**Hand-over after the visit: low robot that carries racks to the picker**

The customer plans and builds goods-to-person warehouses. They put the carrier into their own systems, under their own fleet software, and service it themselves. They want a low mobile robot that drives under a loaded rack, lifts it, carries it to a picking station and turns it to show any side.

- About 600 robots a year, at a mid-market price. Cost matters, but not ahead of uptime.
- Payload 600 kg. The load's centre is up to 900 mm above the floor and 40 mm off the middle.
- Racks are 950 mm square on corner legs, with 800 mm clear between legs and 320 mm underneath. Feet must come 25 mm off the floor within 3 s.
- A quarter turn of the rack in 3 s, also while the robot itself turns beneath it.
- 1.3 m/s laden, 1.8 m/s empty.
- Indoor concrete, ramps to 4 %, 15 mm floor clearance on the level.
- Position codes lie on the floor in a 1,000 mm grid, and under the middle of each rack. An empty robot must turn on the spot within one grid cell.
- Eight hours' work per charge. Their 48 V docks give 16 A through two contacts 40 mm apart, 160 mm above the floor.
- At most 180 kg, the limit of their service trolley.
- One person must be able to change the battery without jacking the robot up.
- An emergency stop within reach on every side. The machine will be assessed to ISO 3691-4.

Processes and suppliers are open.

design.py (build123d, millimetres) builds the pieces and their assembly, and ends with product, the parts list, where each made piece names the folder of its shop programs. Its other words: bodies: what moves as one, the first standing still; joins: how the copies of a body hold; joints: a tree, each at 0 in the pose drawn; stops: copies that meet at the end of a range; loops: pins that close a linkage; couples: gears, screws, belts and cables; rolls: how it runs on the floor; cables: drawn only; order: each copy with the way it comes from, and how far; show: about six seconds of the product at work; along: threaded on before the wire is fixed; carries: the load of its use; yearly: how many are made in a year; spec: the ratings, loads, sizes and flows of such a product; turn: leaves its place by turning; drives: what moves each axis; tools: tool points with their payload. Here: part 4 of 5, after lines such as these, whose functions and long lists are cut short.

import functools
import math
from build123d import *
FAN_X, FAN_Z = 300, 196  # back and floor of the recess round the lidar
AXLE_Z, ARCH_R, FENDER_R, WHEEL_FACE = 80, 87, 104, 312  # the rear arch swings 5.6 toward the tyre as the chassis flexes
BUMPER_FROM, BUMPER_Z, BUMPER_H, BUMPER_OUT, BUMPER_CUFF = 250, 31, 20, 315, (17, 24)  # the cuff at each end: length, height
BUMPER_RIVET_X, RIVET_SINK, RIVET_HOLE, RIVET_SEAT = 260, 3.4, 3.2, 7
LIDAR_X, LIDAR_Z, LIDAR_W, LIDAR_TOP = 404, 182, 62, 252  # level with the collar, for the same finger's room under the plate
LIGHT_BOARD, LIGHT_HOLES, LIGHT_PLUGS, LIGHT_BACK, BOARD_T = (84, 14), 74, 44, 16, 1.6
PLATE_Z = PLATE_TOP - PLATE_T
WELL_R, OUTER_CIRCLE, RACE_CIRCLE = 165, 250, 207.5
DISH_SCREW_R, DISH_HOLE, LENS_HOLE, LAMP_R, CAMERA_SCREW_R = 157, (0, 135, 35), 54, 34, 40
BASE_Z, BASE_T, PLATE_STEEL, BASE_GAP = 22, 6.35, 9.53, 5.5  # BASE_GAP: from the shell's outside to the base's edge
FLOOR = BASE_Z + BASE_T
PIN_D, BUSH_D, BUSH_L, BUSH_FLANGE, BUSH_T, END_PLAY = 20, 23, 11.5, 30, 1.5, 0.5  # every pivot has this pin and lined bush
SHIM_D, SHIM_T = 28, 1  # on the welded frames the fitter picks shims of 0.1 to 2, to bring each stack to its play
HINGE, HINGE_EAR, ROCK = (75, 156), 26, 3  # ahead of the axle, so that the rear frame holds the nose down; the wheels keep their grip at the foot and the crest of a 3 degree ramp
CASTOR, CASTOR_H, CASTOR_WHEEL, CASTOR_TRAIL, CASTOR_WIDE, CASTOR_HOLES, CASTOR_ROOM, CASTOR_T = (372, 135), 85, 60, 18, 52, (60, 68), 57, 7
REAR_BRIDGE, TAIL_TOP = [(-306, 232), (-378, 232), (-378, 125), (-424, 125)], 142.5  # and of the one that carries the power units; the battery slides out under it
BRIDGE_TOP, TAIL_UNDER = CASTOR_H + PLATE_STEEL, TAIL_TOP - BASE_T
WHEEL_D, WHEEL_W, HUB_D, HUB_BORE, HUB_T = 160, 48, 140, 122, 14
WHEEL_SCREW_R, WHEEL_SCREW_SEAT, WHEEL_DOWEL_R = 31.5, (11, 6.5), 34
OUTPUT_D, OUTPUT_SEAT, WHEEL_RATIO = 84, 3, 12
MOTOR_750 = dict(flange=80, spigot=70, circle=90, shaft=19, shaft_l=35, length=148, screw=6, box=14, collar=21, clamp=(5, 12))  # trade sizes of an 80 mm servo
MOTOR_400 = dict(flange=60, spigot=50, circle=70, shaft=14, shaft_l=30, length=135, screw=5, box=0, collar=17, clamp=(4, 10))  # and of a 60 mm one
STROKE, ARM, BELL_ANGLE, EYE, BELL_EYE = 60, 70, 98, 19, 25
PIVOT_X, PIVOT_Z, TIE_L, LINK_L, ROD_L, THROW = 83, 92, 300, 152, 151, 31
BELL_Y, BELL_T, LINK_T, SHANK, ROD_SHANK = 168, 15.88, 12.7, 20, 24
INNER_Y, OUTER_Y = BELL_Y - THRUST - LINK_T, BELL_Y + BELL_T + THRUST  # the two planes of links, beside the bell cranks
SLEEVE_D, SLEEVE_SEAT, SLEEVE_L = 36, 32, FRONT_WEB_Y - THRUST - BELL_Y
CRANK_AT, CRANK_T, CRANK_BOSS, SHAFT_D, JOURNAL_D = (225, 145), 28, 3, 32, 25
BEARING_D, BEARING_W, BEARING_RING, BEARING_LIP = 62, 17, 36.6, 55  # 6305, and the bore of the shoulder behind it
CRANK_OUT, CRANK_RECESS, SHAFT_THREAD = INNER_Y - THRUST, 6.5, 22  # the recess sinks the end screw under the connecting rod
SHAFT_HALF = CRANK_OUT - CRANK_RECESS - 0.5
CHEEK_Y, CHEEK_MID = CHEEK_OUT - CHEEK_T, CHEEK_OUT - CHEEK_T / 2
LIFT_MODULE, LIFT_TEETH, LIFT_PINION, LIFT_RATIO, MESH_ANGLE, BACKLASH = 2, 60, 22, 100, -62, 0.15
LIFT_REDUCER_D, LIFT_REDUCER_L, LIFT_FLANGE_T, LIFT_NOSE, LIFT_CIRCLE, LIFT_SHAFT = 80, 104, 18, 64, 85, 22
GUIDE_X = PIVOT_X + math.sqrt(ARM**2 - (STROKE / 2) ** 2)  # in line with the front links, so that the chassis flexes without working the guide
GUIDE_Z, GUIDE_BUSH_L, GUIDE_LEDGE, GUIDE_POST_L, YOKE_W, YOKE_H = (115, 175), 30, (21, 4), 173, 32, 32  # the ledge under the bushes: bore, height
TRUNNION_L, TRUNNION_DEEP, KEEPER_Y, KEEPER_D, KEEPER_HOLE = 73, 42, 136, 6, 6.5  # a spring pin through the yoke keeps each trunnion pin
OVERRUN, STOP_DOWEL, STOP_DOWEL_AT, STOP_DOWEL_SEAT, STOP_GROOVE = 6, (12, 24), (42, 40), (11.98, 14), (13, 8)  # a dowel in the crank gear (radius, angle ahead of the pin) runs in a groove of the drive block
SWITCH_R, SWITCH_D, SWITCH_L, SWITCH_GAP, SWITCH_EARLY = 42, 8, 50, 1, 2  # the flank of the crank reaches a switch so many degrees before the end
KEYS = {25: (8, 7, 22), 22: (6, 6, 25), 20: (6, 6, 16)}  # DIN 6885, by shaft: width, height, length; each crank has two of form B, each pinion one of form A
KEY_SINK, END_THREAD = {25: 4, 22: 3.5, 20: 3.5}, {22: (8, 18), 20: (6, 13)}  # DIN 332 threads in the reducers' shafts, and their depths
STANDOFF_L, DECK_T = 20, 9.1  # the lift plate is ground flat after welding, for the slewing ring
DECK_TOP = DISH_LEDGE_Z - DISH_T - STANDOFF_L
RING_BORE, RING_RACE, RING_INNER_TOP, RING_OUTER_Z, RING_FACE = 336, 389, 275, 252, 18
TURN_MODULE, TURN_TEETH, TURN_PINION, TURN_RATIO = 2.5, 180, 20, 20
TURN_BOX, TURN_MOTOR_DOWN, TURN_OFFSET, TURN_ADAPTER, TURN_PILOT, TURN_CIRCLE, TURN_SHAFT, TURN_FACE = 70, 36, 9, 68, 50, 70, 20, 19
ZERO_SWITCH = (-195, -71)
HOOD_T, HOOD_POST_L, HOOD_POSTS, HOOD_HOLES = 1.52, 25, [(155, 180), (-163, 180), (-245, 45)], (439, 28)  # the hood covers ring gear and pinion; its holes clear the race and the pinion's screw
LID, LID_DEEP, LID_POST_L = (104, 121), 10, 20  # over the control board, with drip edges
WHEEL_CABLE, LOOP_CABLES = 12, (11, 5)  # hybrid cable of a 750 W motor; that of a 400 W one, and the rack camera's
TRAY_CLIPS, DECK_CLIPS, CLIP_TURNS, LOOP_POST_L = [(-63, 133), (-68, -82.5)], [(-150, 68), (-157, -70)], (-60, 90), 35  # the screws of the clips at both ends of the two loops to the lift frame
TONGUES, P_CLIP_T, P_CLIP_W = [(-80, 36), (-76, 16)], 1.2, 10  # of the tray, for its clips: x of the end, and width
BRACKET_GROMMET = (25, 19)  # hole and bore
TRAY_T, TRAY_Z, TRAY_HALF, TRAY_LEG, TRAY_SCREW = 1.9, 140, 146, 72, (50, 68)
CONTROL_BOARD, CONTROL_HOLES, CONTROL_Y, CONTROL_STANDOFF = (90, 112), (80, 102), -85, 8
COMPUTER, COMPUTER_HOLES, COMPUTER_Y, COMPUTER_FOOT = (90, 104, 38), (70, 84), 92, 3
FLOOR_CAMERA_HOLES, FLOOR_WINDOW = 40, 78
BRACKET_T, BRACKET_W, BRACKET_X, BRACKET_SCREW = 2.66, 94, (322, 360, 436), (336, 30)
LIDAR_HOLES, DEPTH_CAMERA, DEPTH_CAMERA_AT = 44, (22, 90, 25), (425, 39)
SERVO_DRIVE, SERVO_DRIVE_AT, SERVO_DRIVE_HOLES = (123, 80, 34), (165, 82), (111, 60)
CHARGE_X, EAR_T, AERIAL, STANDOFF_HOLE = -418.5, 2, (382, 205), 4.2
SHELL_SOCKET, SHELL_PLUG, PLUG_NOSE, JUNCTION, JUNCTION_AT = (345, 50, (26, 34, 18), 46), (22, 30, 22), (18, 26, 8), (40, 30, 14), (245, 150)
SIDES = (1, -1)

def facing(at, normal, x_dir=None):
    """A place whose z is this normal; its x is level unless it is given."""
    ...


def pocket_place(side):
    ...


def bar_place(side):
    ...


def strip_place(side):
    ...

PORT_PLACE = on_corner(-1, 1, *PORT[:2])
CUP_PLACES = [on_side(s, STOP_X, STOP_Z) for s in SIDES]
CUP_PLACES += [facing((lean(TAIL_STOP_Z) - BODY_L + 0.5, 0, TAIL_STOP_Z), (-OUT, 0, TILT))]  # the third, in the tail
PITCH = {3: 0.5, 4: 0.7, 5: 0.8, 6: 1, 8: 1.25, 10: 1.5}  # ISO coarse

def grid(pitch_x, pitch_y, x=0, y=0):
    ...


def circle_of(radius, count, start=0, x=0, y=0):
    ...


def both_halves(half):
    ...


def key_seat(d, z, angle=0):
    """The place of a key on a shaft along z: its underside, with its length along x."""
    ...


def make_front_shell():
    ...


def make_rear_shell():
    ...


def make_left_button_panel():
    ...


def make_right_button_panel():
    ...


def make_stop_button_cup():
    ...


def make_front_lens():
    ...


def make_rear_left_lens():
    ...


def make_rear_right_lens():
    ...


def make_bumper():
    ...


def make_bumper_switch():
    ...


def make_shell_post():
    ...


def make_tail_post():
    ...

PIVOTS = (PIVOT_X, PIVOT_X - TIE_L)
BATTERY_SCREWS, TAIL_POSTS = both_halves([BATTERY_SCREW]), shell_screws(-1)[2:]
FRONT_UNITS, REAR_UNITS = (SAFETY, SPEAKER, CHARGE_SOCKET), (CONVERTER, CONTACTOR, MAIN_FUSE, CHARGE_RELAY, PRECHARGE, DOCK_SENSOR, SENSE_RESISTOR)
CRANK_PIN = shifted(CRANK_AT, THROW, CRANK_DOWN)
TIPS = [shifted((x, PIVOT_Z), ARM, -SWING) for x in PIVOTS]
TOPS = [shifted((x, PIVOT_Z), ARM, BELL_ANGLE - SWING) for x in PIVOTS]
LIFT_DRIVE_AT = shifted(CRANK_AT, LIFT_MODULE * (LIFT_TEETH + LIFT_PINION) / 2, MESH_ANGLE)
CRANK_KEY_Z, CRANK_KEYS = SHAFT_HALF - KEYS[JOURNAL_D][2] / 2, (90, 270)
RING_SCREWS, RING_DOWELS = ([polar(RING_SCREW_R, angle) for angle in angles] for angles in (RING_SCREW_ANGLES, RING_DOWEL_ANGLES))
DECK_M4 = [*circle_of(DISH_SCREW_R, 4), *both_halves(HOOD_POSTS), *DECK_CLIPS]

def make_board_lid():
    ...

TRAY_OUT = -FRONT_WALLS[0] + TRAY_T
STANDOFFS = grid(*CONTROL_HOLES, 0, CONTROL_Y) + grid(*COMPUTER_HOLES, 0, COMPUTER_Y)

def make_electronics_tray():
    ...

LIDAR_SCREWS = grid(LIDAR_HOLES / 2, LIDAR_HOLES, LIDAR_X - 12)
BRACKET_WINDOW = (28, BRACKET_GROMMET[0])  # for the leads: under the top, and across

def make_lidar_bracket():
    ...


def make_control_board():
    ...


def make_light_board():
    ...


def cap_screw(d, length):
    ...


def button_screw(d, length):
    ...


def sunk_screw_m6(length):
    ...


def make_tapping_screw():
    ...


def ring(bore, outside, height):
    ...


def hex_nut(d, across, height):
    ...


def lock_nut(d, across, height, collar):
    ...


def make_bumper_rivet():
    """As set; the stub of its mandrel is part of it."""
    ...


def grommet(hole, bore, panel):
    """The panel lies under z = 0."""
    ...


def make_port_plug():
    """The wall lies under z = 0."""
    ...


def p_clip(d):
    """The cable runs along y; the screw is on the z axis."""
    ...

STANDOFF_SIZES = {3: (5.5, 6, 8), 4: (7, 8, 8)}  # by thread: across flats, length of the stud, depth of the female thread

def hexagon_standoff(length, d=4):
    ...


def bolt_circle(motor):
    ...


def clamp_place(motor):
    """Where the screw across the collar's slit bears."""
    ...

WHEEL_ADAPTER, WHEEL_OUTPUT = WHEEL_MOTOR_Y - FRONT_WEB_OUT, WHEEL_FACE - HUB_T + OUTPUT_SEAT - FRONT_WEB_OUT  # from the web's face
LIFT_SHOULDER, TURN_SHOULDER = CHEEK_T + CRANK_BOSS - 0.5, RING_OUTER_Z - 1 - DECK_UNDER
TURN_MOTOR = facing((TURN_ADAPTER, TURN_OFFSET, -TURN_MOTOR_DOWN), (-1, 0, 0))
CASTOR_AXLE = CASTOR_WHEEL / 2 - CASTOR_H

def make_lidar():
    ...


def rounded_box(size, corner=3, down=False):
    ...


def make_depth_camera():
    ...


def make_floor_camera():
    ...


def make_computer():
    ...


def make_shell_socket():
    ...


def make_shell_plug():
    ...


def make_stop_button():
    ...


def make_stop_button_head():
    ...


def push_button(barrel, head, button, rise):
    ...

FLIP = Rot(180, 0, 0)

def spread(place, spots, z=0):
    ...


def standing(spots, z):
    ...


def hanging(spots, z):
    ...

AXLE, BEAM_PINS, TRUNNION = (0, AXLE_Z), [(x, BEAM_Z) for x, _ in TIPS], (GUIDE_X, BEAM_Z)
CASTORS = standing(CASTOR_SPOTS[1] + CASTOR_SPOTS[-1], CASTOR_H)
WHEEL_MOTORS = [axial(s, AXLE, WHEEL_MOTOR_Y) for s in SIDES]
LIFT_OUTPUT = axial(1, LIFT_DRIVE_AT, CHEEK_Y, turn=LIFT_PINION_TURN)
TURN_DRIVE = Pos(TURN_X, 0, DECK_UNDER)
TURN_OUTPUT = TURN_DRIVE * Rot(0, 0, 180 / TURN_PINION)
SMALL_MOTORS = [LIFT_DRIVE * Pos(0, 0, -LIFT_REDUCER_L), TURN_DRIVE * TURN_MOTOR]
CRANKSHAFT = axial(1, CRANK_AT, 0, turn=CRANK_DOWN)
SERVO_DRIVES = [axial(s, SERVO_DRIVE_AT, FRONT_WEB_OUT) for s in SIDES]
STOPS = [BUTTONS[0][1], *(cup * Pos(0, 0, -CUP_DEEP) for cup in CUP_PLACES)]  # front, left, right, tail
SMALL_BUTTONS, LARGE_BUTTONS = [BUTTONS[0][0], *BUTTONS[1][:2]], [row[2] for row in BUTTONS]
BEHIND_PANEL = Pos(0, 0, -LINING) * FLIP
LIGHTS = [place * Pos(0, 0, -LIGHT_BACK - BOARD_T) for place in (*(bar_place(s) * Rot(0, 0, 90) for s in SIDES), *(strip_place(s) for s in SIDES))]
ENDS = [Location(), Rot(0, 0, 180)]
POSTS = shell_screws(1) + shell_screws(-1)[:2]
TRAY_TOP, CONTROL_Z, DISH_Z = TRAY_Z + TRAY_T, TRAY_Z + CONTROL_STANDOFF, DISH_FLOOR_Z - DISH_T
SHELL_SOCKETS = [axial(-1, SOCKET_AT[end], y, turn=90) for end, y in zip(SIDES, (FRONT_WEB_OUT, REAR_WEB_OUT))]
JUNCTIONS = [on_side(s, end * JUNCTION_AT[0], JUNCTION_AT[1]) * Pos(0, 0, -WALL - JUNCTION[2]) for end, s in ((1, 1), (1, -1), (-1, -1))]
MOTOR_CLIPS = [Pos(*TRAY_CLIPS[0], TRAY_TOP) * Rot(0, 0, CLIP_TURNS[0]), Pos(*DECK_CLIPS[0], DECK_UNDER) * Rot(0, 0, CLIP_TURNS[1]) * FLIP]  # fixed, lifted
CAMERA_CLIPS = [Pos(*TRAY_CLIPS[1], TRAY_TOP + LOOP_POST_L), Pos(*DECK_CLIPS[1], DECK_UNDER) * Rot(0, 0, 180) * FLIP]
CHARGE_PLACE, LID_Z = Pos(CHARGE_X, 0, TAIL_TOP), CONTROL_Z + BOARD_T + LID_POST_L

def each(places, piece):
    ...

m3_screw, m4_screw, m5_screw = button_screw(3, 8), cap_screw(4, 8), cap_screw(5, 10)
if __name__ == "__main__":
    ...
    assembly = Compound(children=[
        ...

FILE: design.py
        *each([p for d in SERVO_DRIVES for p in spread(d, grid(*SERVO_DRIVE_HOLES), 3)], m5_screw),  # Servo drive screw
        Pos(0, 0, TRAY_Z) * make_electronics_tray(),  # Electronics tray-1
        *each([facing((e * TRAY_OUT, s * TRAY_SCREW[0], TRAY_SCREW[1]), (e, 0, 0)) for e in SIDES for s in SIDES], button_screw(5, 8)),  # Tray screw
        *each(standing(STANDOFFS, TRAY_Z), ring(3, STANDOFF_HOLE, CONTROL_STANDOFF)),  # Board standoff
        Pos(0, CONTROL_Y, CONTROL_Z) * make_control_board(),  # Control board-1
        *each(standing(STANDOFFS[:4], CONTROL_Z + BOARD_T), hexagon_standoff(LID_POST_L, 3)),  # Lid standoff
        Pos(0, CONTROL_Y, LID_Z) * make_board_lid(),  # Board lid-1
        *each(standing(STANDOFFS[:4], LID_Z + HOOD_T) + standing(STANDOFFS[4:], CONTROL_Z + COMPUTER_FOOT), m3_screw),  # Board screw
        Pos(0, COMPUTER_Y, CONTROL_Z) * make_computer(),  # Computer-1
        Pos(0, 0, TRAY_Z) * make_floor_camera(),  # Floor camera-1
        *each(standing(grid(FLOOR_CAMERA_HOLES, FLOOR_CAMERA_HOLES), TRAY_TOP), m4_screw),  # Floor camera screw
        Pos(*TRAY_CLIPS[1], TRAY_TOP) * hexagon_standoff(LOOP_POST_L),  # Loop post-1
        *each(hanging(TRAY_CLIPS, TRAY_Z), lock_nut(4, 7, 3.2, 1.8)),  # Clip nut
        *each(MOTOR_CLIPS, p_clip(LOOP_CABLES[0])),  # Motor cable clip
        *each(CAMERA_CLIPS, p_clip(LOOP_CABLES[1])),  # Camera cable clip
        *each([place * Pos(0, 0, 2 * P_CLIP_T) for place in MOTOR_CLIPS], cap_screw(4, 10)),  # Motor clip screw
        *each([place * Pos(0, 0, 2 * P_CLIP_T) for place in CAMERA_CLIPS], m4_screw),  # Camera clip screw
        facing((BRACKET_X[1] + BRACKET_T, 0, LIDAR_Z - BRACKET_WINDOW[0]), (1, 0, 0)) * grommet(*BRACKET_GROMMET, BRACKET_T),  # Bracket grommet-1
        Pos(0, 0, BRIDGE_TOP) * make_lidar_bracket(),  # Lidar bracket-1
        *each(standing([(BRACKET_SCREW[0], s * BRACKET_SCREW[1]) for s in SIDES], BRIDGE_TOP + BRACKET_T), m5_screw),  # Bracket screw
        Pos(LIDAR_X, 0, LIDAR_Z) * make_lidar(),  # Lidar-1
        Pos(DEPTH_CAMERA_AT[0], 0, LIDAR_Z - BRACKET_T) * make_depth_camera(),  # Depth camera-1
        *each(hanging(LIDAR_SCREWS, LIDAR_Z - BRACKET_T) + standing([(DEPTH_CAMERA_AT[0], s * DEPTH_CAMERA_AT[1]) for s in SIDES], LIDAR_Z), m3_screw),  # Sensor screw

        *each(standing(POSTS, FLOOR), make_shell_post()),  # Shell post
        *each(hanging(POSTS, BASE_Z), sunk_screw_m6(16)),  # Post screw
        *each(standing(TAIL_POSTS, TAIL_TOP), make_tail_post()),  # Tail post
        *each(hanging(TAIL_POSTS, TAIL_UNDER), sunk_screw_m6(16)),  # Tail post screw
        *each(SHELL_SOCKETS, make_shell_socket()),  # Shell socket
        *each([p for socket in SHELL_SOCKETS for p in spread(socket, both_halves([(0, SHELL_SOCKET[3] / 2)]), EAR_T)], m5_screw),  # Socket screw
        *each([socket * Pos(0, 0, SHELL_SOCKET[2][2]) for socket in SHELL_SOCKETS], make_shell_plug()),  # Shell plug
        *each(JUNCTIONS, rounded_box(JUNCTION)),  # Junction box
        PORT_PLACE * make_port_plug(),  # Port plug-1
        Location() * make_front_shell(),  # Front shell-1
        Location() * make_rear_shell(),  # Rear shell-1
        *each(standing(POSTS + TAIL_POSTS, FAN_Z), button_screw(5, 12)),  # Shell screw
        pocket_place(1) * make_left_button_panel(),  # Left button panel-1
        pocket_place(-1) * make_right_button_panel(),  # Right button panel-1
        *each(CUP_PLACES, make_stop_button_cup()),  # Stop button cup
        *each(STOPS, make_stop_button()),  # Emergency stop button
        *each(STOPS, make_stop_button_head()),  # Emergency stop head
        *each([place * BEHIND_PANEL for place in STOPS + SMALL_BUTTONS], hex_nut(16, 18, 3)),  # Button nut
        *each(SMALL_BUTTONS, push_button(16, 18, 12, 3)),  # Small button
        *each(LARGE_BUTTONS, push_button(19, 22, 14.5, 0.3)),  # Large button
        *each([place * BEHIND_PANEL for place in LARGE_BUTTONS], hex_nut(19, 22, 3)),  # Large button nut
        *each([bar_place(s) for s in SIDES], make_front_lens()),  # Front lens
        strip_place(1) * make_rear_left_lens(),  # Rear left lens-1
        strip_place(-1) * make_rear_right_lens(),  # Rear right lens-1
        *each(LIGHTS, make_light_board()),  # Light board
        *each([p * FLIP for light in LIGHTS for p in spread(light, [(s * LIGHT_HOLES / 2, 0) for s in SIDES])], make_tapping_screw()),  # Light screw
        *each(ENDS, make_bumper()),  # Bumper
        *each(ENDS, make_bumper_switch()),  # Bumper switch
        *each([facing((e * BUMPER_RIVET_X, s * (BUMPER_OUT - RIVET_SINK), BUMPER_Z), (0, s, 0)) for e in SIDES for s in SIDES], make_bumper_rivet()),  # Bumper rivet
    ])


# ======== The product

def copies(name, *numbers):
    """copies("Pin", 2, 3) or, with a range, copies("Pin", *range(1, 9))."""
    return [f"{name}-{n}" for n in numbers]


def first(count, name):
    return copies(name, *range(1, count + 1))


def owned(name, owner, each_has):
    """The copies that belong to the owner-th of several like assemblies."""
    return copies(name, *range((owner - 1) * each_has + 1, owner * each_has + 1))


def made(name, material, finish, **more):
    return {name: {"folder": name.lower().replace(" ", "_"), "material": material, "finish": finish, **more}}


def unit(bought, material, finish, grams, **more):
    return {"bought": bought, "material": material, "finish": finish, "grams": grams, **more}


def standard(bought, *names, **more):
    return {name: {"bought": bought, **more} for name in names}


def locked(bought, *names, **more):
    """Screws with a locking patch, as the robot shakes."""
    return standard(bought + " with nylon patch", *names, **more)


def tapped(d, spots, z, deep, place=Location(), pitch=None, male=False):
    """Threads along z that start at this height and run deep from there."""
    ends = lambda x, y, height: list((place * Pos(x, y, height)).position)
    return [{"male": male, "d": d, "pitch": pitch or PITCH[d], "from": ends(x, y, z), "to": ends(x, y, z + deep)} for x, y in spots]


def clamp_thread(motor):
    return tapped(motor["clamp"][0], [(0, 0)], -3.75, -10, clamp_place(motor))


def end_thread(shaft, z):
    return tapped(END_THREAD[shaft][0], [(0, 0)], z, -END_THREAD[shaft][1])


def barrel(d, z, deep, male=True, pitch=1):
    return tapped(d, [(0, 0)], z, deep, pitch=pitch, male=male)


def bought_standoff(d, length, grams):
    (across, stud, deep), pitch = STANDOFF_SIZES[d], PITCH[d]
    threads = barrel(d, -1.5 * pitch, 1.5 * pitch - stud, True, pitch) + barrel(d, length, -deep, False, pitch)
    return unit(f"male-female hexagon standoff M{d} x {length} + {stud}, {across} across flats, brass", "brass", "brass", grams, threads=threads)


SHELL_GREY, BLACK, FRAME_PAINT, CYAN = "#3b3c3e plastic", "#2b2b2c paint", "#2f3033 paint", "#19f0f0 plastic"
S355, DC01, ALLOY, GEAR_STEEL, ALU, SHEET_ALU = "structural steel S355", "steel DC01", "alloy steel 42CrMo4", "case-hardening steel 16MnCr5", "aluminium 6061-T6", "aluminium 5052-H32"
WHEEL_MOTOR = "servo motor 48 V 750 W, 2.4 N m, 3000 rpm, 80 mm flange, with brake 2.5 N m and encoder"
SMALL_MOTOR = "servo motor 48 V 400 W, 1.27 N m, 3000 rpm, 60 mm flange, with brake 2 N m and multi-turn encoder"
WHEEL_REDUCER = f"planetary wheel reducer {WHEEL_RATIO}:1, flange output on sealed taper roller bearings, 90 N m, 6 kN"
LIFT_REDUCER = f"planetary reducer {LIFT_RATIO}:1, 80 mm square flange, output on taper roller bearings, 120 N m (190 peak), 5.5 kN radial (8 peak), sealed"
TURN_REDUCER = f"right-angle hypoid reducer {TURN_RATIO}:1, size 70, output on taper roller bearings, 45 N m (65 peak), 3 kN radial, sealed"
SHELL_CONNECTOR = "keyed and latched connector, 16 poles, 24 V 5 A, screw-on socket and side-entry plug"
SLEWING_RING = f"crossed roller slewing bearing {RING_BORE} x 455 x 30, sealed, with dowel holes, {TURN_TEETH} external teeth of module {TURN_MODULE}"
CASTOR_NAME = f"twin-wheel swivel castor {CASTOR_WHEEL} mm, polyurethane, ball bearings, 300 kg"
STOP_BUTTON, CHARGER = "emergency stop button 16 mm, 30 mm head, twist release, 2 NC, round contact block", "charging contact block 60 V 30 A, two sprung poles, steel sleeves for M6"
BUSH = unit("flanged composite bush 20 x 23 x 11.5, flange 30", "mild steel strip with sintered bronze and PTFE lining", "tin-plated steel", 12)
CIRCLIP = unit("shaft circlip DIN 471 20 x 1.2, groove 19 x 1.3", "spring steel", "blackened spring steel", 1.3, flexible=True)
BLACK_SCREW = {"finish": "blackened steel"}

PIECES = {
    **made("Front shell", "PC-ABS", SHELL_GREY), **made("Rear shell", "PC-ABS", SHELL_GREY), **made("Stop button cup", "PC-ABS", SHELL_GREY),
    **made("Left button panel", "PC-ABS", SHELL_GREY), **made("Right button panel", "PC-ABS", SHELL_GREY),
    **made("Front lens", "PC", CYAN), **made("Rear left lens", "PC", CYAN), **made("Rear right lens", "PC", CYAN),
    **made("Bumper", "rubber EPDM", "black rubber"), **made("Shell post", ALU, "black anodised aluminium"), **made("Tail post", ALU, "black anodised aluminium"),
    **made("Top plate", ALU, "#343435 paint"), **made("Well dish", SHEET_ALU, "#343435 paint"),
    **made("Wheel hub", "ductile iron", BLACK),
    **made("Tyre", "TPU", "#232324 rubber"),  # antistatic polyurethane of 93 Shore A
    **{k: v for name in ("Front base", "Rear base", "Front web", "Rear web", "Front cross wall", "Rear cross wall", "Front bridge", "Rear bridge", "Pivot lug", "Lift beam", "Lift plate",
                         "Stop shoe", "Stop shelf", "Cable guard", "Castor wall", "Castor pad")
       for k, v in made(name, S355, FRAME_PAINT).items()},
    **{k: v for name in ("Bell crank", "Lift link", "Tie rod", "Connecting rod", "Loom bar") for k, v in made(name, S355, "zinc steel").items()},
    **{k: v for name in ("Link pin", "Hinge pin", "Front pivot pin", "Rear pivot pin", "Rod pin", "Trunnion pin", "Crank pin", "Crankshaft", "Crank")
       for k, v in made(name, ALLOY, "blackened steel").items()},
    "Tie pin": made("Link pin", ALLOY, "blackened steel")["Link pin"],  # the same pin, in another place
    **made("Crank gear", GEAR_STEEL, "blackened steel"), **made("Lift pinion", GEAR_STEEL, "blackened steel"), **made("Turn pinion", GEAR_STEEL, "blackened steel"),
    **made("Bell crank sleeve", "steel C45", "blackened steel"), **made("Pivot spacer", "mild steel S235", "zinc steel"), **made("Rocker stop", "rubber NBR", "black rubber"),
    **made("Drive bearing block", ALU, "aluminium"), **made("Idle bearing block", ALU, "aluminium"), **made("Guide yoke", ALU, "aluminium"),
    **made("Guide post", "hardened shaft steel", "steel"), **made("Floating bush", "phosphor bronze", "bronze"),
    **made("Lift guard", DC01, "zinc steel"), **made("Ring hood", SHEET_ALU, BLACK), **made("Board lid", SHEET_ALU, "aluminium"),
    **made("Camera gasket", "foam", "black rubber"),  # closed-cell EPDM
    **made("Electronics tray", DC01, "zinc steel"), **made("Lidar bracket", DC01, BLACK), **made("Control board", "FR4", "green"), **made("Light board", "FR4", "white"),

    "Wheel motor": unit(WHEEL_MOTOR, "aluminium", "black paint", 2500), "Wheel motor rotor": unit(WHEEL_MOTOR, "steel", "steel", 800),
    "Lift motor": unit(SMALL_MOTOR, "aluminium", "black paint", 1400), "Lift motor rotor": unit(SMALL_MOTOR, "steel", "steel", 400),
    "Turn motor": unit(SMALL_MOTOR, "aluminium", "black paint", 1400), "Turn motor rotor": unit(SMALL_MOTOR, "steel", "steel", 400),
    "Wheel reducer": unit(WHEEL_REDUCER, "steel", "black paint", 2300, threads=tapped(6, bolt_circle(MOTOR_750), WHEEL_ADAPTER, 14)),
    "Wheel reducer output": unit(WHEEL_REDUCER, "steel", "steel", 1500, threads=tapped(6, circle_of(WHEEL_SCREW_R, 6), WHEEL_OUTPUT, -14)),
    "Wheel reducer input": unit(WHEEL_REDUCER, "steel", "steel", 250, threads=clamp_thread(MOTOR_750)),
    "Lift reducer": unit(LIFT_REDUCER, "steel", "steel", 2900, threads=tapped(6, circle_of(LIFT_CIRCLE / 2, 4, 45), 0, -15) + tapped(5, bolt_circle(MOTOR_400), -LIFT_REDUCER_L, 14)),
    "Lift reducer output": unit(LIFT_REDUCER, "steel", "steel", 520, threads=end_thread(LIFT_SHAFT, LIFT_SHOULDER + CRANK_T + 0.5)),
    "Lift reducer input": unit(LIFT_REDUCER, "steel", "steel", 220, threads=clamp_thread(MOTOR_400)),
    "Turn reducer": unit(TURN_REDUCER, "steel", "steel", 1700, threads=tapped(5, circle_of(TURN_CIRCLE / 2, 4, 45), 0, -8) + tapped(5, bolt_circle(MOTOR_400), 0, 14, TURN_MOTOR)),
    "Turn reducer output": unit(TURN_REDUCER, "steel", "steel", 380, threads=end_thread(TURN_SHAFT, TURN_SHOULDER + TURN_FACE - 0.5)),
    "Turn reducer input": unit(TURN_REDUCER, "steel", "steel", 180, threads=clamp_thread(MOTOR_400)),
    "Slewing ring inner race": unit(SLEWING_RING, "42CrMo4, races 58 HRC", "blackened steel", 6500),
    "Slewing ring gear": unit(SLEWING_RING, "42CrMo4, races 58 HRC", "blackened steel", 7200, threads=tapped(10, circle_of(RACE_CIRCLE, 8), PLATE_Z - DECK_TOP, -18)),
    "Castor plate": unit(CASTOR_NAME, "steel", "zinc steel", 450), "Castor fork": unit(CASTOR_NAME, "steel", "zinc steel", 330), "Castor wheel": unit(CASTOR_NAME, "polyurethane", "#3a3a3a plastic", 300),

    "Battery": unit("lithium iron phosphate battery pack 48 V 24 Ah, with protection board, wake input, thermistors and shunt", "steel", "#23405f paint", 12500),
    "Main fuse": unit("fuses 80 V, 80 A main, 25 A, 20 A and 10 A branches, in a covered holder with a minus stud", "PA6", "black plastic", 140),
    "Sense resistor": unit("potted resistor 150k, 250 V 1 W, with leads", "ABS", "black plastic", 10),
    "Contactor": unit("two-pole DC contactor 48 V 100 A, coil 24 V, with mirror contact", "PA6", "black plastic", 300),
    "Charge relay": unit("charge relay 60 V 40 A, coil 24 V", "PA6", "black plastic", 60),
    "Precharge relay": unit("two-pole precharge relay 60 V 5 A with 47 ohm 25 W resistor, coil 24 V", "aluminium", "aluminium", 60),
    "Charge socket": unit("touch-proof socket for a hand charger, 60 V 20 A, two poles, in a recessed hood", "PA6", "#2b2b2c plastic", 50),
    "Shell socket": unit(SHELL_CONNECTOR, "PA6", "black plastic", 25), "Shell plug": unit(SHELL_CONNECTOR, "PA6", "black plastic", 25),
    "Junction box": unit("potted splice box 40 x 30 x 14, 24 V 5 A", "ABS", "black plastic", 25),
    "Converter": unit("DC-DC converter 48 V to 24 V 10 A, fused", "aluminium", "aluminium", 330),
    "Servo drive": unit("dual servo drive 48 V, 2 x 20 A (60 A peak), CAN, safe torque off, quick-stop input, encoder outputs, brake outputs on a supply of their own", "aluminium", "black paint", 560),
    "Safety controller": unit("safety controller 24 V, PL d, with speed monitoring, monitored reset, contactor feedback, instant and delayed safe outputs 4 A", "PA6", "yellow plastic", 280),
    "Computer": unit("navigation computer 24 V 15 W, fanless, with inertial unit and dual-band Wi-Fi", "aluminium", "aluminium", 450),
    "Aerial": unit("Wi-Fi stub aerial, M6 stud", "ABS", "black plastic", 15, threads=barrel(6, 0, -8)),
    "Speaker": unit("boxed speaker 24 V 5 W with amplifier", "ABS", "black plastic", 90),
    "Lidar": unit("lidar scanner 270 degrees, 24 V 4 W, Ethernet, two safety outputs and field-select inputs", "aluminium", "#1d1d1f plastic", 200, threads=tapped(3, [(x - LIDAR_X, y) for x, y in LIDAR_SCREWS], 0, 8)),
    "Depth camera": unit("depth camera, USB 5 V 2 W", "aluminium", "#111112 plastic", 75, threads=tapped(3, [(0, s * DEPTH_CAMERA_AT[1]) for s in SIDES], 0, -8)),
    "Dock sensor": unit("infrared docking sensor 24 V 1 W, CAN", "ABS", "#1d1d1f plastic", 45),
    "Floor camera": unit("code reading camera with ring light, 24 V 4 W", "aluminium", "black paint", 220, threads=tapped(4, grid(FLOOR_CAMERA_HOLES, FLOOR_CAMERA_HOLES), 0, -8)),
    "Rack camera": unit("code reading camera with four lamps, IP65, 24 V 4 W", "aluminium", "#343435 paint", 250, threads=tapped(3, circle_of(CAMERA_SCREW_R, 2, 90), 0, -8)),
    "Position switch": unit("inductive proximity switch M8 x 1, 24 V, 2 mm", "nickel brass", "nickel", 14, threads=barrel(SWITCH_D, 0, -45)),
    "Charging block": unit(CHARGER, "PA6-GF30", "black plastic", 210),
    "Charging contact": unit(CHARGER, "copper", "copper", 25),
    "Bumper switch": unit("ribbon switch for a safety edge, 24 V, 8k2 end resistor, cut to length", "PVC", "black plastic", 30, flexible=True),
    "Emergency stop button": unit(STOP_BUTTON, "PA6", "black plastic", 10, threads=barrel(16, -0.5, -9)),
    "Emergency stop head": unit(STOP_BUTTON, "PA6", "#d8201c plastic", 6),
    "Small button": unit("lit push button 16 mm, raised, 24 V 3 A", "stainless steel 304", "#d5d5d5 plastic", 16, threads=barrel(16, 0, -15)),
    "Large button": unit("lit push button 19 mm, flush, 24 V 5 A", "stainless steel 304", "#d5d5d5 plastic", 25, threads=barrel(19, 0, -15)),
    "Button nut": unit("button nut M16 x 1", "nickel brass", "nickel", 2.4, threads=barrel(16, 0, 3, False)),
    "Large button nut": unit("button nut M19 x 1", "nickel brass", "nickel", 4.2, threads=barrel(19, 0, 3, False)),

    **{name: BUSH for name in ("Hinge bush", "Rod bush", "Sleeve bush", "Tie bush", "Link bush", "Trunnion bush")},
    **{name: CIRCLIP for name in ("Rod circlip", "Crank circlip", "Pivot circlip", "Tie circlip", "Link circlip")},
    **{name: unit(f"shim ring DIN 988 {PIN_D} x {SHIM_D} x {SHIM_T}", "spring steel", "steel", 2.4) for name in ("Hinge shim", "Pivot shim", "Rod shim", "Tie shim", "Link shim")},
    "Guide bush": unit("wrapped steel-backed PTFE guide bush 20 x 23 x 30, bore 20.05 as fitted", BUSH["material"], BUSH["finish"], 23),
    **{name: unit("parallel key DIN6885 {} {} x {} x {}, steel C45".format(form, *KEYS[d]), "steel C45", "steel", grams)
       for name, form, d, grams in (("Crank key", "B", JOURNAL_D, 9.7), ("Lift pinion key", "A", LIFT_SHAFT, 6.7), ("Turn pinion key", "A", TURN_SHAFT, 4.2))},
    **{name: unit("large or penny washer M8, 30 x 1.5, zinc steel", "steel", "zinc steel", 7.7) for name in ("Crank washer", "Lift pinion washer")},
    "Turn pinion washer": unit("large or penny washer M6, 25 x 1.5, zinc steel", "steel", "zinc steel", 5.4),
    "Stop dowel": unit("hardened dowel pin ISO 8734 {} m6 x {}".format(*STOP_DOWEL), "bearing steel 100Cr6", "steel", 21),
    "Spring pin": unit(f"slotted spring pin ISO 8752 {KEEPER_D} x {YOKE_W}", "spring steel", "blackened spring steel", 4.4),
    **{name: unit(f"deep groove ball bearing 6305-2RS, {JOURNAL_D} x {BEARING_D} x {BEARING_W}", "bearing steel 100Cr6", "steel", grams)
       for name, grams in (("Crank bearing outer ring", 160), ("Crank bearing inner ring", 70))},
    "Dish standoff": bought_standoff(4, STANDOFF_L, 7.2), "Hood standoff": bought_standoff(4, HOOD_POST_L, 9), "Loop post": bought_standoff(4, LOOP_POST_L, 12.6),
    "Lid standoff": bought_standoff(3, LID_POST_L, 4.3),
    **{name: unit(f"nylon P-clip {d} mm, {P_CLIP_W} wide, M4, black", "PA6", "black plastic", grams, flexible=True)
       for name, d, grams in zip(("Motor cable clip", "Camera cable clip"), LOOP_CABLES, (1, 0.7))},
    "Bracket grommet": unit("rubber grommet for a 25 mm hole, 25 x 19, 2.5 mm panel", "rubber", "black rubber", 2.8, flexible=True),
    "Port plug": unit("rubber blanking grommet for a 10 mm hole, 3.5 mm panel", "rubber", "black rubber", 0.9),
    "Bumper rivet": unit("blind rivet 3 x 10, dome, aluminium, grip 5 to 7", "aluminium AlMg3.5", "black anodised aluminium", 0.4),
    **standard("ISO2338 6x16", "Wheel reducer dowel"), **standard("ISO2338 6x16", "Wheel dowel", **BLACK_SCREW), **standard("ISO2338 8x16", "Block dowel", "Ring dowel"),
    **locked("ISO4762 M8x25", "Ring screw"), **locked("ISO4762 M8x20", "Wheel reducer screw"), **locked("ISO4762 M8x16", "Castor screw"),
    **locked("ISO4762 M6x25", "Lift reducer screw"), **locked("ISO4762 M6x20", "Wheel motor screw"), **locked("ISO4762 M6x16", "Wheel screw", "Charging block screw", **BLACK_SCREW),
    **locked("ISO4762 M6x10", "Battery screw"), **locked("ISO4762 M5x12", "Wheel clamp screw"), **locked("ISO4762 M5x8", "Tail unit screw"), **locked("ISO4762 M4x10", "Clamp screw", "Motor clip screw"),
    **locked("ISO4762 M5x20", "Motor screw"), **locked("ISO4762 M5x10", "Unit screw", "Servo drive screw", "Bracket screw", "Socket screw"),
    **locked("ISO4762 M4x8", "Dish screw", "Floor camera screw", "Guard screw", "Camera clip screw", **BLACK_SCREW), **locked("ISO10642 M6x16", "Block screw", "Post screw", "Tail post screw"),
    **locked("ISO7380 M10x20", "Plate screw", **BLACK_SCREW), **locked("ISO7380 M8x20", "Crank screw", **BLACK_SCREW), **locked("ISO7380 M8x16", "Lift pinion screw"),
    **locked("ISO7380 M6x12", "Turn pinion screw", "Hinge screw"), **locked("ISO7380 M5x16", "Turn reducer screw"),
    **locked("ISO7380 M5x12", "Shell screw", "Loom bar screw", **BLACK_SCREW), **locked("ISO7380 M5x8", "Tray screw"), **locked("ISO7380 M4x8", "Hood screw", **BLACK_SCREW),
    **locked("ISO7380 M3x8", "Rack camera screw", "Board screw", "Sensor screw", **BLACK_SCREW), **standard("TAPPING 2.9x9.5", "Light screw", **BLACK_SCREW),
    **standard("ISO10511 M4", "Clip nut"), **standard("ISO4035 M8x1", "Switch nut"), **standard("STANDOFF M3x8", "Board standoff"),
}
PIECES["Crankshaft"]["threads"] = [thread for s in SIDES for thread in tapped(8, [(0, 0)], s * SHAFT_HALF, -s * SHAFT_THREAD)]
PIECES["Lift plate"]["threads"] = tapped(SWITCH_D, [ZERO_SWITCH], 0, DECK_T, pitch=1) + tapped(8, RING_SCREWS, 0, DECK_T) + tapped(4, DECK_M4, 0, DECK_T)

PAIR = {1: "left", 2: "right"}
FOUR = {1: "front left", 2: "front right", 3: "rear left", 4: "rear right"}


def side_of(n):
    return 1 if n % 2 else -1


def end_of(n):
    return (n - 1) // 2


def point(at, y=0):
    return [at[0], y, at[1]]


def kept(name, n):
    """What holds a link on its pin."""
    return [f"{name} shim-{n}", f"{name} circlip-{n}"]


def top_pin(n):
    return f"Rod pin-{n}" if n < 3 else f"Tie pin-{n - 2}"


def bell_crank_copies(n):
    inner = [f"Rod shim-{n + 2}", f"Rod circlip-{n}"] if n < 3 else []
    return [f"Bell crank-{n}", f"Bell crank sleeve-{n}", *owned("Sleeve bush", n, 2), f"Link pin-{n}", *kept("Link", n), top_pin(n), *kept("Tie", n), *inner]


REAR_SHELL_COPIES = ["Rear shell-1", "Stop button cup-3", "Emergency stop button-4", "Emergency stop head-4", "Button nut-4", "Rear left lens-1", "Rear right lens-1", *copies("Light board", 3, 4),
                     *owned("Light screw", 2, 4), "Bumper-2", "Bumper switch-2", *owned("Bumper rivet", 2, 2), "Junction box-3", "Port plug-1"]
REAR_UNIT_COPIES = ["Converter-1", "Contactor-1", "Main fuse-1", "Charge relay-1", "Precharge relay-1", "Dock sensor-1", "Sense resistor-1"]
REAR_UNIT_SCREWS = first(2 * len(REAR_UNITS), "Tail unit screw")
BODIES = {
    "front frame": ["Front base-1"],
    "rear frame": ["Rear base-1", *first(2, "Rear web"), "Rear cross wall-1", *first(4, "Stop shelf"), *first(4, "Rocker stop"), *first(2, "Castor wall"), *first(2, "Castor pad"), "Rear bridge-1",
                   *copies("Pivot lug", 3, 4), *first(2, "Hinge pin"), *first(8, "Hinge screw"), *first(2, "Hinge shim"), *copies("Castor plate", 3, 4), *owned("Castor screw", 2, 8),
                   *first(2, "Pivot spacer"), *first(2, "Rear pivot pin"), *copies("Pivot circlip", 3, 4), *owned("Pivot shim", 2, 4), "Battery-1", *first(2, "Battery screw"),
                   *REAR_UNIT_COPIES, *REAR_UNIT_SCREWS, "Charging block-1", *first(2, "Charging contact"), *first(2, "Charging block screw"),
                   *copies("Shell post", 5, 6), *copies("Post screw", 5, 6), *first(2, "Tail post"), *first(2, "Tail post screw"), *owned("Shell screw", 2, 4),
                   "Shell socket-2", "Shell plug-2", *owned("Socket screw", 2, 2), *REAR_SHELL_COPIES],
    **{f"{side} wheel": [f"Wheel reducer output-{n}", f"Wheel hub-{n}", f"Tyre-{n}", *owned("Wheel dowel", n, 2), *owned("Wheel screw", n, 6)] for n, side in PAIR.items()},
    **{f"{side} rotor": [f"Wheel motor rotor-{n}", f"Wheel reducer input-{n}", f"Wheel clamp screw-{n}"] for n, side in PAIR.items()},
    **{f"{corner} castor fork": [f"Castor fork-{n}"] for n, corner in FOUR.items()},
    **{f"{corner} castor wheel": [f"Castor wheel-{n}"] for n, corner in FOUR.items()},
    "crankshaft": ["Crankshaft-1", "Crank gear-1", "Stop dowel-1", "Crank-1", *first(4, "Crank key"), *first(2, "Crank washer"), *first(2, "Crank screw"), *first(2, "Crank pin"),
                   *first(2, "Rod shim"), *first(2, "Crank circlip"), *first(2, "Crank bearing inner ring")],
    "lift pinion": ["Lift reducer output-1", "Lift pinion-1", "Lift pinion key-1", "Lift pinion washer-1", "Lift pinion screw-1"],
    "lift rotor": ["Lift motor rotor-1", "Lift reducer input-1", "Clamp screw-1"],
    **{f"{side} connecting rod": [f"Connecting rod-{n}", *owned("Rod bush", n, 2)] for n, side in PAIR.items()},
    **{f"{side} tie rod": [f"Tie rod-{n}", *owned("Tie bush", n, 2)] for n, side in PAIR.items()},
    **{f"{corner} bell crank": bell_crank_copies(n) for n, corner in FOUR.items()},
    **{f"{corner} link": [f"Lift link-{n}", *owned("Link bush", n, 2)] for n, corner in FOUR.items()},
    "guide": ["Guide yoke-1", *first(2, "Guide post"), *first(2, "Trunnion pin"), *first(2, "Spring pin")],
    "lift frame": ["Lift plate-1", *first(2, "Lift beam"), *first(2, "Trunnion bush"), *copies("Link pin", 5, 6), *kept("Link", 5), *kept("Link", 6), "Slewing ring inner race-1", *first(8, "Ring screw"),
                   *first(2, "Ring dowel"), "Turn reducer-1", "Turn motor-1", *owned("Motor screw", 2, 4), *first(4, "Turn reducer screw"), "Position switch-3", "Switch nut-3", *first(4, "Dish standoff"), "Well dish-1",
                   *first(4, "Dish screw"), "Rack camera-1", "Camera gasket-1", *first(2, "Rack camera screw"), *first(6, "Hood standoff"), "Ring hood-1", *first(6, "Hood screw"),
                   "Motor cable clip-2", "Camera cable clip-2", "Motor clip screw-2", "Camera clip screw-2"],
    "plate": ["Top plate-1", "Slewing ring gear-1", *first(8, "Plate screw"), *copies("Ring dowel", 3, 4)],
    "turn pinion": ["Turn reducer output-1", "Turn pinion-1", "Turn pinion key-1", "Turn pinion washer-1", "Turn pinion screw-1"],
    "turn rotor": ["Turn motor rotor-1", "Turn reducer input-1", "Clamp screw-2"],
}


def joined(how, one, others):
    return [[other, one, how] for other in others]


def frame_welds(end, walls, lugs):
    """MIG fillets, stitched along the joints."""
    webs, cross = first(2, f"{end} web"), first(walls, f"{end} cross wall")
    return joined("weld", f"{end} base-1", webs + cross + lugs) + [w for web in webs for w in joined("weld", web, cross)]

# Bushes, dowels, spring pins and clinch standoffs are drawn at their nominal sizes; as sold they are oversize for their holes
# The dowels in the wheel reducers' housings are a light fit with retaining compound
JOINS = [
    *frame_welds("Front", 3, copies("Pivot lug", 1, 2)), *joined("weld", "Front bridge-1", [*first(2, "Front web"), "Front cross wall-3"]),
    *frame_welds("Rear", 1, copies("Pivot lug", 3, 4)), *joined("weld", "Rear bridge-1", first(2, "Rear web")), *joined("weld", "Lift plate-1", first(2, "Lift beam")),
    *([f"Rocker stop-{n}", f"Stop shelf-{n}", "glue"] for n in FOUR),
    *(j for n in PAIR for j in (
        [f"Hinge bush-{n}", f"Front web-{n}", "press"], [f"Trunnion bush-{n}", f"Lift beam-{n}", "press"], [f"Tyre-{n}", f"Wheel hub-{n}", "overmould"],
        *joined("weld", f"Front web-{n}", [f"Stop shoe-{n}", f"Cable guard-{n}"]), *joined("weld", f"Rear web-{n}", [*owned("Stop shelf", n, 2), f"Castor wall-{n}", f"Castor pad-{n}"]),
        *joined("weld", f"Castor wall-{n}", ["Rear base-1", f"Castor pad-{n}"]), [f"Link pin-{n + 4}", f"Lift beam-{n}", "press"], [f"Spring pin-{n}", "Guide yoke-1", "press"],
        [f"Wheel motor rotor-{n}", f"Wheel reducer input-{n}", "clamp"], [f"Guide post-{n}", "Guide yoke-1", "press"], [f"Crank bearing inner ring-{n}", "Crankshaft-1", "press"],
        *joined("press", f"Connecting rod-{n}", owned("Rod bush", n, 2)), *joined("press", f"Tie rod-{n}", owned("Tie bush", n, 2)),
        *joined("press", f"Wheel reducer-{n}", owned("Wheel reducer dowel", n, 2)), *joined("press", f"Wheel hub-{n}", owned("Wheel dowel", n, 2)))),
    *joined("press", "Drive bearing block-1", ["Crank bearing outer ring-1", *first(2, "Guide bush"), *copies("Block dowel", 1, 3)]), *joined("press", "Idle bearing block-1", copies("Block dowel", 2, 4)),
    *joined("press", "Crank gear-1", ["Crank pin-1", "Stop dowel-1"]), ["Crank pin-2", "Crank-1", "press"],
    *joined("press", "Slewing ring inner race-1", first(2, "Ring dowel")), *joined("press", "Slewing ring gear-1", copies("Ring dowel", 3, 4)),
    *(j for n in FOUR for j in joined("press", f"Bell crank sleeve-{n}", [f"Bell crank-{n}", *owned("Sleeve bush", n, 2)]) + joined("press", f"Lift link-{n}", owned("Link bush", n, 2))),
    *(j for n in FOUR for j in joined("press", f"Bell crank-{n}", [f"Link pin-{n}", top_pin(n)])),
    ["Lift motor rotor-1", "Lift reducer input-1", "clamp"], ["Turn motor rotor-1", "Turn reducer input-1", "clamp"],
    *joined("press", "Electronics tray-1", first(8, "Board standoff")),
    *joined("stake", "Front shell-1", owned("Bumper rivet", 1, 2)), *joined("stake", "Rear shell-1", owned("Bumper rivet", 2, 2)),  # blind rivets, set by their mandrels
    *joined("glue", "Front shell-1", ["Left button panel-1", "Right button panel-1", *first(2, "Stop button cup"), *first(2, "Front lens"), "Bumper switch-1", "Bumper-1", *first(2, "Junction box")]),
    *joined("glue", "Rear shell-1", ["Stop button cup-3", "Rear left lens-1", "Rear right lens-1", "Bumper switch-2", "Bumper-2", "Junction box-3"]),
]

ACROSS, UPWARD, FORWARD = [0, 1, 0], [0, 0, 1], [1, 0, 0]


def hinge(name, on, at, axis=ACROSS, moves=None, **more):
    return {"name": name, "type": "hinge", "on": on, "moves": moves or name, "at": list(at), "axis": axis, **more}


def frame_of(n):
    return ("front frame", "rear frame")[end_of(n)]


def link_y(n):
    return side_of(n) * ((OUTER_Y, INNER_Y)[end_of(n)] + LINK_T / 2)


ROD_Y, TIE_Y, TRACK = INNER_Y + LINK_T / 2, OUTER_Y + LINK_T / 2, WHEEL_FACE - WHEEL_W / 2
JOINTS = [
    *(hinge(f"{side} wheel", "front frame", point(AXLE, side_of(n) * TRACK)) for n, side in PAIR.items()),
    {"name": "lift", "type": "slide", "on": "front frame", "moves": "guide", "at": [GUIDE_X, CHEEK_MID, sum(GUIDE_Z) / 2], "axis": UPWARD, "range": [0, STROKE], "after": {"rocker": 0}},
    # Two switches end the lift's stroke. The cranks' dead centres lie less than 2 beyond; if they run on, the stop dowel meets an end of its groove.
    hinge("deck tilt", "guide", point(TRUNNION), moves="lift frame"),
    hinge("turn", "lift frame", (0, 0, RING_OUTER_Z + RING_FACE / 2), UPWARD, "plate"),
    hinge("rocker", "front frame", point(HINGE), moves="rear frame", range=[-ROCK, ROCK]),
    hinge("crank", "front frame", point(CRANK_AT), moves="crankshaft"),
    *(hinge(f"{side} connecting rod", "crankshaft", point(CRANK_PIN, side_of(n) * ROD_Y)) for n, side in PAIR.items()),
    *(hinge(f"{corner} bell crank", frame_of(n), (PIVOTS[end_of(n)], side_of(n) * (BELL_Y + SLEEVE_L / 2), PIVOT_Z)) for n, corner in FOUR.items()),
    *(hinge(f"{side} tie rod", f"front {side} bell crank", point(TOPS[0], side_of(n) * TIE_Y)) for n, side in PAIR.items()),
    *(hinge(f"{corner} link", f"{corner} bell crank", point(TIPS[end_of(n)], link_y(n))) for n, corner in FOUR.items()),
    hinge("lift pinion", "front frame", point(LIFT_DRIVE_AT, CHEEK_MID)),
    hinge("lift rotor", "front frame", SMALL_MOTORS[0].position),
    hinge("turn pinion", "lift frame", TURN_DRIVE.position, UPWARD),
    hinge("turn rotor", "lift frame", SMALL_MOTORS[1].position, FORWARD),
    *(hinge(f"{side} rotor", "front frame", WHEEL_MOTORS[n - 1].position) for n, side in PAIR.items()),
    *(hinge(f"{corner} castor swivel", frame_of(n), CASTORS[n - 1].position, UPWARD, f"{corner} castor fork") for n, corner in FOUR.items()),
    *(hinge(f"{corner} castor wheel", f"{corner} castor fork", CASTORS[n - 1].position + (-CASTOR_TRAIL, 0, CASTOR_AXLE)) for n, corner in FOUR.items()),
]
LOOPS = [
    *({"between": [f"{side} connecting rod", f"front {side} bell crank"], "at": point(TOPS[0], side_of(n) * ROD_Y), "axis": ACROSS} for n, side in PAIR.items()),
    *({"between": [f"{side} tie rod", f"rear {side} bell crank"], "at": point(TOPS[1], side_of(n) * TIE_Y), "axis": ACROSS} for n, side in PAIR.items()),
    *({"between": [f"{corner} link", ("guide", "lift frame")[end_of(n)]], "at": point(BEAM_PINS[end_of(n)], link_y(n)), "axis": ACROSS} for n, corner in FOUR.items()),
]
COUPLES = [
    *({"follows": f"{side} rotor", "drive": f"{side} wheel", "ratio": WHEEL_RATIO, "between": [f"Wheel reducer input-{n}", f"Wheel reducer output-{n}"], "unit": True} for n, side in PAIR.items()),
    {"follows": "lift pinion", "drive": "crank", "ratio": -LIFT_TEETH / LIFT_PINION, "between": ["Lift pinion-1", "Crank gear-1"]},
    {"follows": "lift rotor", "drive": "lift pinion", "ratio": LIFT_RATIO, "between": ["Lift reducer input-1", "Lift reducer output-1"], "unit": True},
    {"follows": "turn pinion", "drive": "turn", "ratio": -TURN_TEETH / TURN_PINION, "between": ["Turn pinion-1", "Slewing ring gear-1"]},
    {"follows": "turn rotor", "drive": "turn pinion", "ratio": TURN_RATIO, "between": ["Turn reducer input-1", "Turn reducer output-1"], "unit": True},
]
# Wheels: 2.4 N m x 12 x 0.94, 2.1 m/s. Lift: 1.27 N m x 273 x 0.82 on a throw of 31 at mid-stroke, 2.3 s a stroke. Plate: 1.27 N m x 180 x 0.87.
# Both meshes run in adhesive gear grease, which is renewed yearly with the top plate and the hood off.
# The rack stands loose. Laden, the drives are held to 1.5 m/s, 50 degrees/s, 0.5 m/s2 to start and 1 m/s2 to stop, and the load's centre to 1000 over the floor and 50 from the plate's axis.
# With these at their worst on a 3 degree ramp, the front castors keep 500 N in a start uphill, and the rear ones 200 N in a stop downhill. The wheels carry half of the weight.
# The wheels' brakes alone stop 600 kg at 1.2 m/s2, with 190 N or more on the rear castors at any load; holding it on the ramp takes 1.3 of their 2.5 N m.
DRIVES = [
    *({"joint": f"{side} wheel", "by": [f"Wheel motor-{n}", f"Wheel motor rotor-{n}"], "rated": 27, "peak": 80, "speed": 1500, "brake": True} for n, side in PAIR.items()),
    {"joint": "lift", "by": ["Lift motor-1", "Lift motor rotor-1"], "rated": 8800, "peak": 13000, "speed": 27, "brake": True},
    {"joint": "turn", "by": ["Turn motor-1", "Turn motor rotor-1"], "rated": 198, "peak": 400, "speed": 100, "brake": True},
]


def put(names, way=UPWARD, travel=40, **more):
    return {"put": [names] if isinstance(names, str) else names, "from": list(way), "travel": travel, **more}


def group(name, steps, way=UPWARD, travel=300):
    return [{"group": name, "steps": steps}, put("@" + name, way, travel)]


def steered(name, *path):
    return {"put": [name], "path": list(path)}


def start(*names):
    return {"put": list(names)}


def outward(n, way=1):
    return [0, way * side_of(n), 0]


def normal(place, way=1):
    return list(Plane(place).z_dir * way)


BELOW, BEHIND = [0, 0, -1], [-1, 0, 0]


def weldment_steps(end, walls, lugs):
    return [start(f"{end} base-1"), put(lugs, travel=120), put(first(walls, f"{end} cross wall"), travel=120), put(first(2, f"{end} web"), travel=200)]


def castor_steps(*numbers):
    return [step for n in numbers for step in (put([f"Castor plate-{n}", f"Castor fork-{n}", f"Castor wheel-{n}"], BELOW, 80), put(owned("Castor screw", n, 4), BELOW, 90))]


def wheel_drive_steps(n):
    steps = [start(f"Wheel reducer-{n}", f"Wheel reducer output-{n}", f"Wheel reducer input-{n}"), put([f"Wheel motor-{n}", f"Wheel motor rotor-{n}"], outward(n, -1), 45),
             put(owned("Wheel motor screw", n, 4), outward(n, -1), 170), put(f"Wheel clamp screw-{n}", travel=60),
             put(owned("Wheel reducer dowel", n, 2), outward(n, -1), 20)]
    return [*group(f"{PAIR[n]} wheel drive", steps, outward(n), 280), put(owned("Wheel reducer screw", n, 4), outward(n), 100)]


def gear_motor_steps(name, n, way):
    return [start(f"{name} reducer-1", f"{name} reducer output-1", f"{name} reducer input-1"), put([f"{name} motor-1", f"{name} motor rotor-1"], way, 40), put(owned("Motor screw", n, 4), way, 160),
            put(f"Clamp screw-{n}", normal(SMALL_MOTORS[n - 1] * clamp_place(MOTOR_400)), 50)]


def bearing_block_steps(n, block):
    return [start(block), put([f"Crank bearing outer ring-{n}", f"Crank bearing inner ring-{n}"], outward(n), 22), put(copies("Block dowel", n, n + 2), BELOW, 20)]


def rod_steps(n):
    steps = [start(f"Connecting rod-{n}"), put(f"Rod bush-{2 * n - 1}", outward(n, -1), 15), put(f"Rod bush-{2 * n}", outward(n), 15)]
    return [*group(f"{PAIR[n]} connecting rod", steps, outward(n), 30), put(f"Rod shim-{n}", outward(n), 10), put(f"Crank circlip-{n}", outward(n), 10)]


def crank_steps(n, crank, *more):
    keys = [put(name, normal(CRANKSHAFT * key_seat(JOURNAL_D, 0, angle)), 12) for name, angle in zip(owned("Crank key", n, 2), CRANK_KEYS)]
    return [*keys, *group(f"{PAIR[n]} crank", [start(crank), put(f"Crank pin-{n}", outward(n), 35), *more], outward(n), 45), put(f"Crank washer-{n}", outward(n), 25), put(f"Crank screw-{n}", outward(n))]


LIFT_DRIVE_STEPS = [
    *bearing_block_steps(1, "Drive bearing block-1"), put("Guide bush-1", travel=65), put("Guide bush-2"),
    *group("lift gear motor", gear_motor_steps("Lift", 1, outward(2)), outward(2), 80), put(first(4, "Lift reducer screw"), outward(1), 50),
    put("Crankshaft-1", outward(2), 70),
    *group("idle block", [*bearing_block_steps(2, "Idle bearing block-1"), put(first(2, "Position switch"), outward(1), 50), put(first(2, "Switch nut"), outward(1), 25),
                          put("Floating bush-1", outward(2))], outward(2), 90),
    *crank_steps(1, "Crank gear-1", put("Stop dowel-1", outward(2), 20)), *crank_steps(2, "Crank-1"),
    put("Lift pinion key-1", normal(LIFT_OUTPUT * key_seat(LIFT_SHAFT, 0)), 6), put("Lift pinion-1", outward(1)), put("Lift pinion washer-1", outward(1), 10), put("Lift pinion screw-1", outward(1), 20),
    put("Lift guard-1", outward(1), 50), put(first(2, "Guard screw"), outward(1), 50), put("Loom bar-1"), put(first(2, "Loom bar screw")),
    *rod_steps(1), *rod_steps(2),
]


def kept_steps(shim, circlip, way):
    return [put(shim, way, 7), put(circlip, way, 5)]


def link_steps(n, *pins):
    """A rear link is let down behind the lift frame, and pushed onto both its pins from inside."""
    name, way = f"{FOUR[n]} link", outward(n, 1 if n < 3 else -1)
    steps = [start(f"Lift link-{n}"), put(owned("Link bush", n, 2), [-v for v in way], 15)]
    way_in = put("@" + name, way, 22) if n < 3 else steered("@" + name, [22 * v for v in way], [-80, 0, 0], [0, 0, 260])
    return [{"group": name, "steps": steps}, way_in, *(step for pin in pins for step in kept_steps(*kept("Link", pin), way))]


def bell_crank_steps(n, way):
    steps = [start(f"Bell crank-{n}"), put(f"Link pin-{n}", outward(n, -1 if n < 3 else 1), 40), put(top_pin(n), outward(n, -1), 40),
             put(f"Bell crank sleeve-{n}", outward(n), 25), put(f"Sleeve bush-{2 * n - 1}", outward(n, -1), 15), put(f"Sleeve bush-{2 * n}", outward(n), 15), *(link_steps(n, n) if n < 3 else [])]
    return group(f"{FOUR[n]} bell crank", steps, way, 45)


def linkage_steps(n):
    """One side's bell cranks and tie rod go onto its connecting rod, on a fixture that holds them at the frames' pivots."""
    tie = [start(f"Tie rod-{n}"), put(owned("Tie bush", n, 2), outward(n, -1), 15)]
    return [*bell_crank_steps(n, outward(n)), *kept_steps(f"Rod shim-{n + 2}", f"Rod circlip-{n}", outward(n, -1)), *group(f"{PAIR[n]} tie rod", tie, outward(n), 30),
            *kept_steps(*kept("Tie", n), outward(n)), *bell_crank_steps(n + 2, outward(n, -1)), *kept_steps(*kept("Tie", n + 2), outward(n))]


def pivot_steps(n):
    spacer = [put(f"Pivot spacer-{n - 2}", travel=30)] if n > 2 else []
    return [*spacer, steered(f"Pivot shim-{2 * n - 1}", [-40, 0, 130]), put(f"Front pivot pin-{n}" if n < 3 else f"Rear pivot pin-{n - 2}", outward(n), 120),
            steered(f"Pivot shim-{2 * n}", outward(n, -9), [0, 0, 130]), put(f"Pivot circlip-{n}", outward(n, -1), 5)]


LIFT_FRAME_STEPS = [
    start("Lift plate-1"), put(first(2, "Lift beam"), BELOW, 20), *(put(f"Trunnion bush-{n}", outward(n, -1), 15) for n in PAIR), *(put(f"Link pin-{n + 4}", outward(n)) for n in PAIR),
    *group("turn gear motor", gear_motor_steps("Turn", 2, FORWARD), BELOW, 50), put(first(4, "Turn reducer screw")), put("Position switch-3", BELOW, 30), put("Switch nut-3", BELOW, 45),
    put(first(4, "Dish standoff")),
    *group("slewing ring", [start("Slewing ring inner race-1", "Slewing ring gear-1"), put(first(2, "Ring dowel"), BELOW, 15), put(copies("Ring dowel", 3, 4), travel=15)], travel=40), put(first(8, "Ring screw")),
    put("Turn pinion key-1", normal(TURN_OUTPUT * key_seat(TURN_SHAFT, 0)), 4), put("Turn pinion-1"), put("Turn pinion washer-1"), put("Turn pinion screw-1"),
    put(first(6, "Hood standoff")), put(["Motor cable clip-2", "Camera cable clip-2"], BELOW, 15), put(["Motor clip screw-2", "Camera clip screw-2"], BELOW, 15),
]
TRAY_STEPS = [
    start("Electronics tray-1"), put(first(8, "Board standoff"), BELOW, 15), put("Floor camera-1", BELOW, 100), put(first(4, "Floor camera screw")),
    put(["Control board-1", "Computer-1"]), put(first(4, "Lid standoff")), put("Board lid-1"), put(first(8, "Board screw"), travel=50),
    put("Loop post-1"), put(["Motor cable clip-1", "Camera cable clip-1"]), put(["Motor clip screw-1", "Camera clip screw-1"]), put(first(2, "Clip nut"), BELOW, 15),
]
NOSE_STEPS = [start("Lidar bracket-1"), put("Bracket grommet-1", BEHIND, 15), put("Lidar-1"), put(first(4, "Sensor screw"), BELOW, 20), put("Depth camera-1", FORWARD), put(copies("Sensor screw", 5, 6))]
REAR_FRAME_STEPS = [
    *weldment_steps("Rear", 1, copies("Pivot lug", 3, 4)), put(first(2, "Castor wall"), travel=120), *(put([*owned("Stop shelf", n, 2), f"Castor pad-{n}"], outward(n, -1), 40) for n in PAIR),
    put("Rear bridge-1"), *(put(owned("Rocker stop", n, 2), outward(n, -1), 25) for n in PAIR), *castor_steps(3, 4), put(first(2, "Tail post")), put(first(2, "Tail post screw"), BELOW, 20),
    put(["Charging block-1", *first(2, "Charging contact")], travel=70), put(first(2, "Charging block screw"), travel=60), put(REAR_UNIT_COPIES, travel=100), put(REAR_UNIT_SCREWS, travel=80),
]


def button_steps(name, place, nut, head=None):
    return [put([name, *([head] if head else [])], normal(place), 70), put(nut, normal(place, -1), 35)]


def stop_steps(n):
    return button_steps(f"Emergency stop button-{n}", STOPS[n - 1], f"Button nut-{n}", f"Emergency stop head-{n}")


def light_steps(n, lens):
    inward = normal(LIGHTS[n - 1], -1)
    return [put(lens, normal(LIGHTS[n - 1]), 30), put(f"Light board-{n}", inward, 15), put(owned("Light screw", n, 2), inward, 15)]


def bumper_steps(n, way):
    return [put(f"Bumper switch-{n}", way, 220), put(f"Bumper-{n}", way, 220), *(put(f"Bumper rivet-{2 * n - 2 + k}", outward(k), 15) for k in PAIR)]


FRONT_SHELL_STEPS = [
    start("Front shell-1"), put("Left button panel-1", BEHIND), put("Right button panel-1", BEHIND), *(put(f"Stop button cup-{n}", normal(CUP_PLACES[n - 1], -1), 15) for n in PAIR),
    *(step for n in (1, 2, 3) for step in stop_steps(n)),
    *(step for n, place in enumerate(SMALL_BUTTONS, 1) for step in button_steps(f"Small button-{n}", place, f"Button nut-{4 + n}")),
    *(step for n, place in enumerate(LARGE_BUTTONS, 1) for step in button_steps(f"Large button-{n}", place, f"Large button nut-{n}")),
    *light_steps(1, "Front lens-1"), *light_steps(2, "Front lens-2"), *bumper_steps(1, FORWARD), *(put(f"Junction box-{n}", outward(n, -1), 15) for n in PAIR),
]
REAR_SHELL_STEPS = [
    start("Rear shell-1"), put("Stop button cup-3", normal(CUP_PLACES[2], -1), 15), *stop_steps(4), *light_steps(3, "Rear left lens-1"), *light_steps(4, "Rear right lens-1"), *bumper_steps(2, BEHIND),
    put("Junction box-3", outward(1), 15), put("Port plug-1", normal(PORT_PLACE), 15),
]
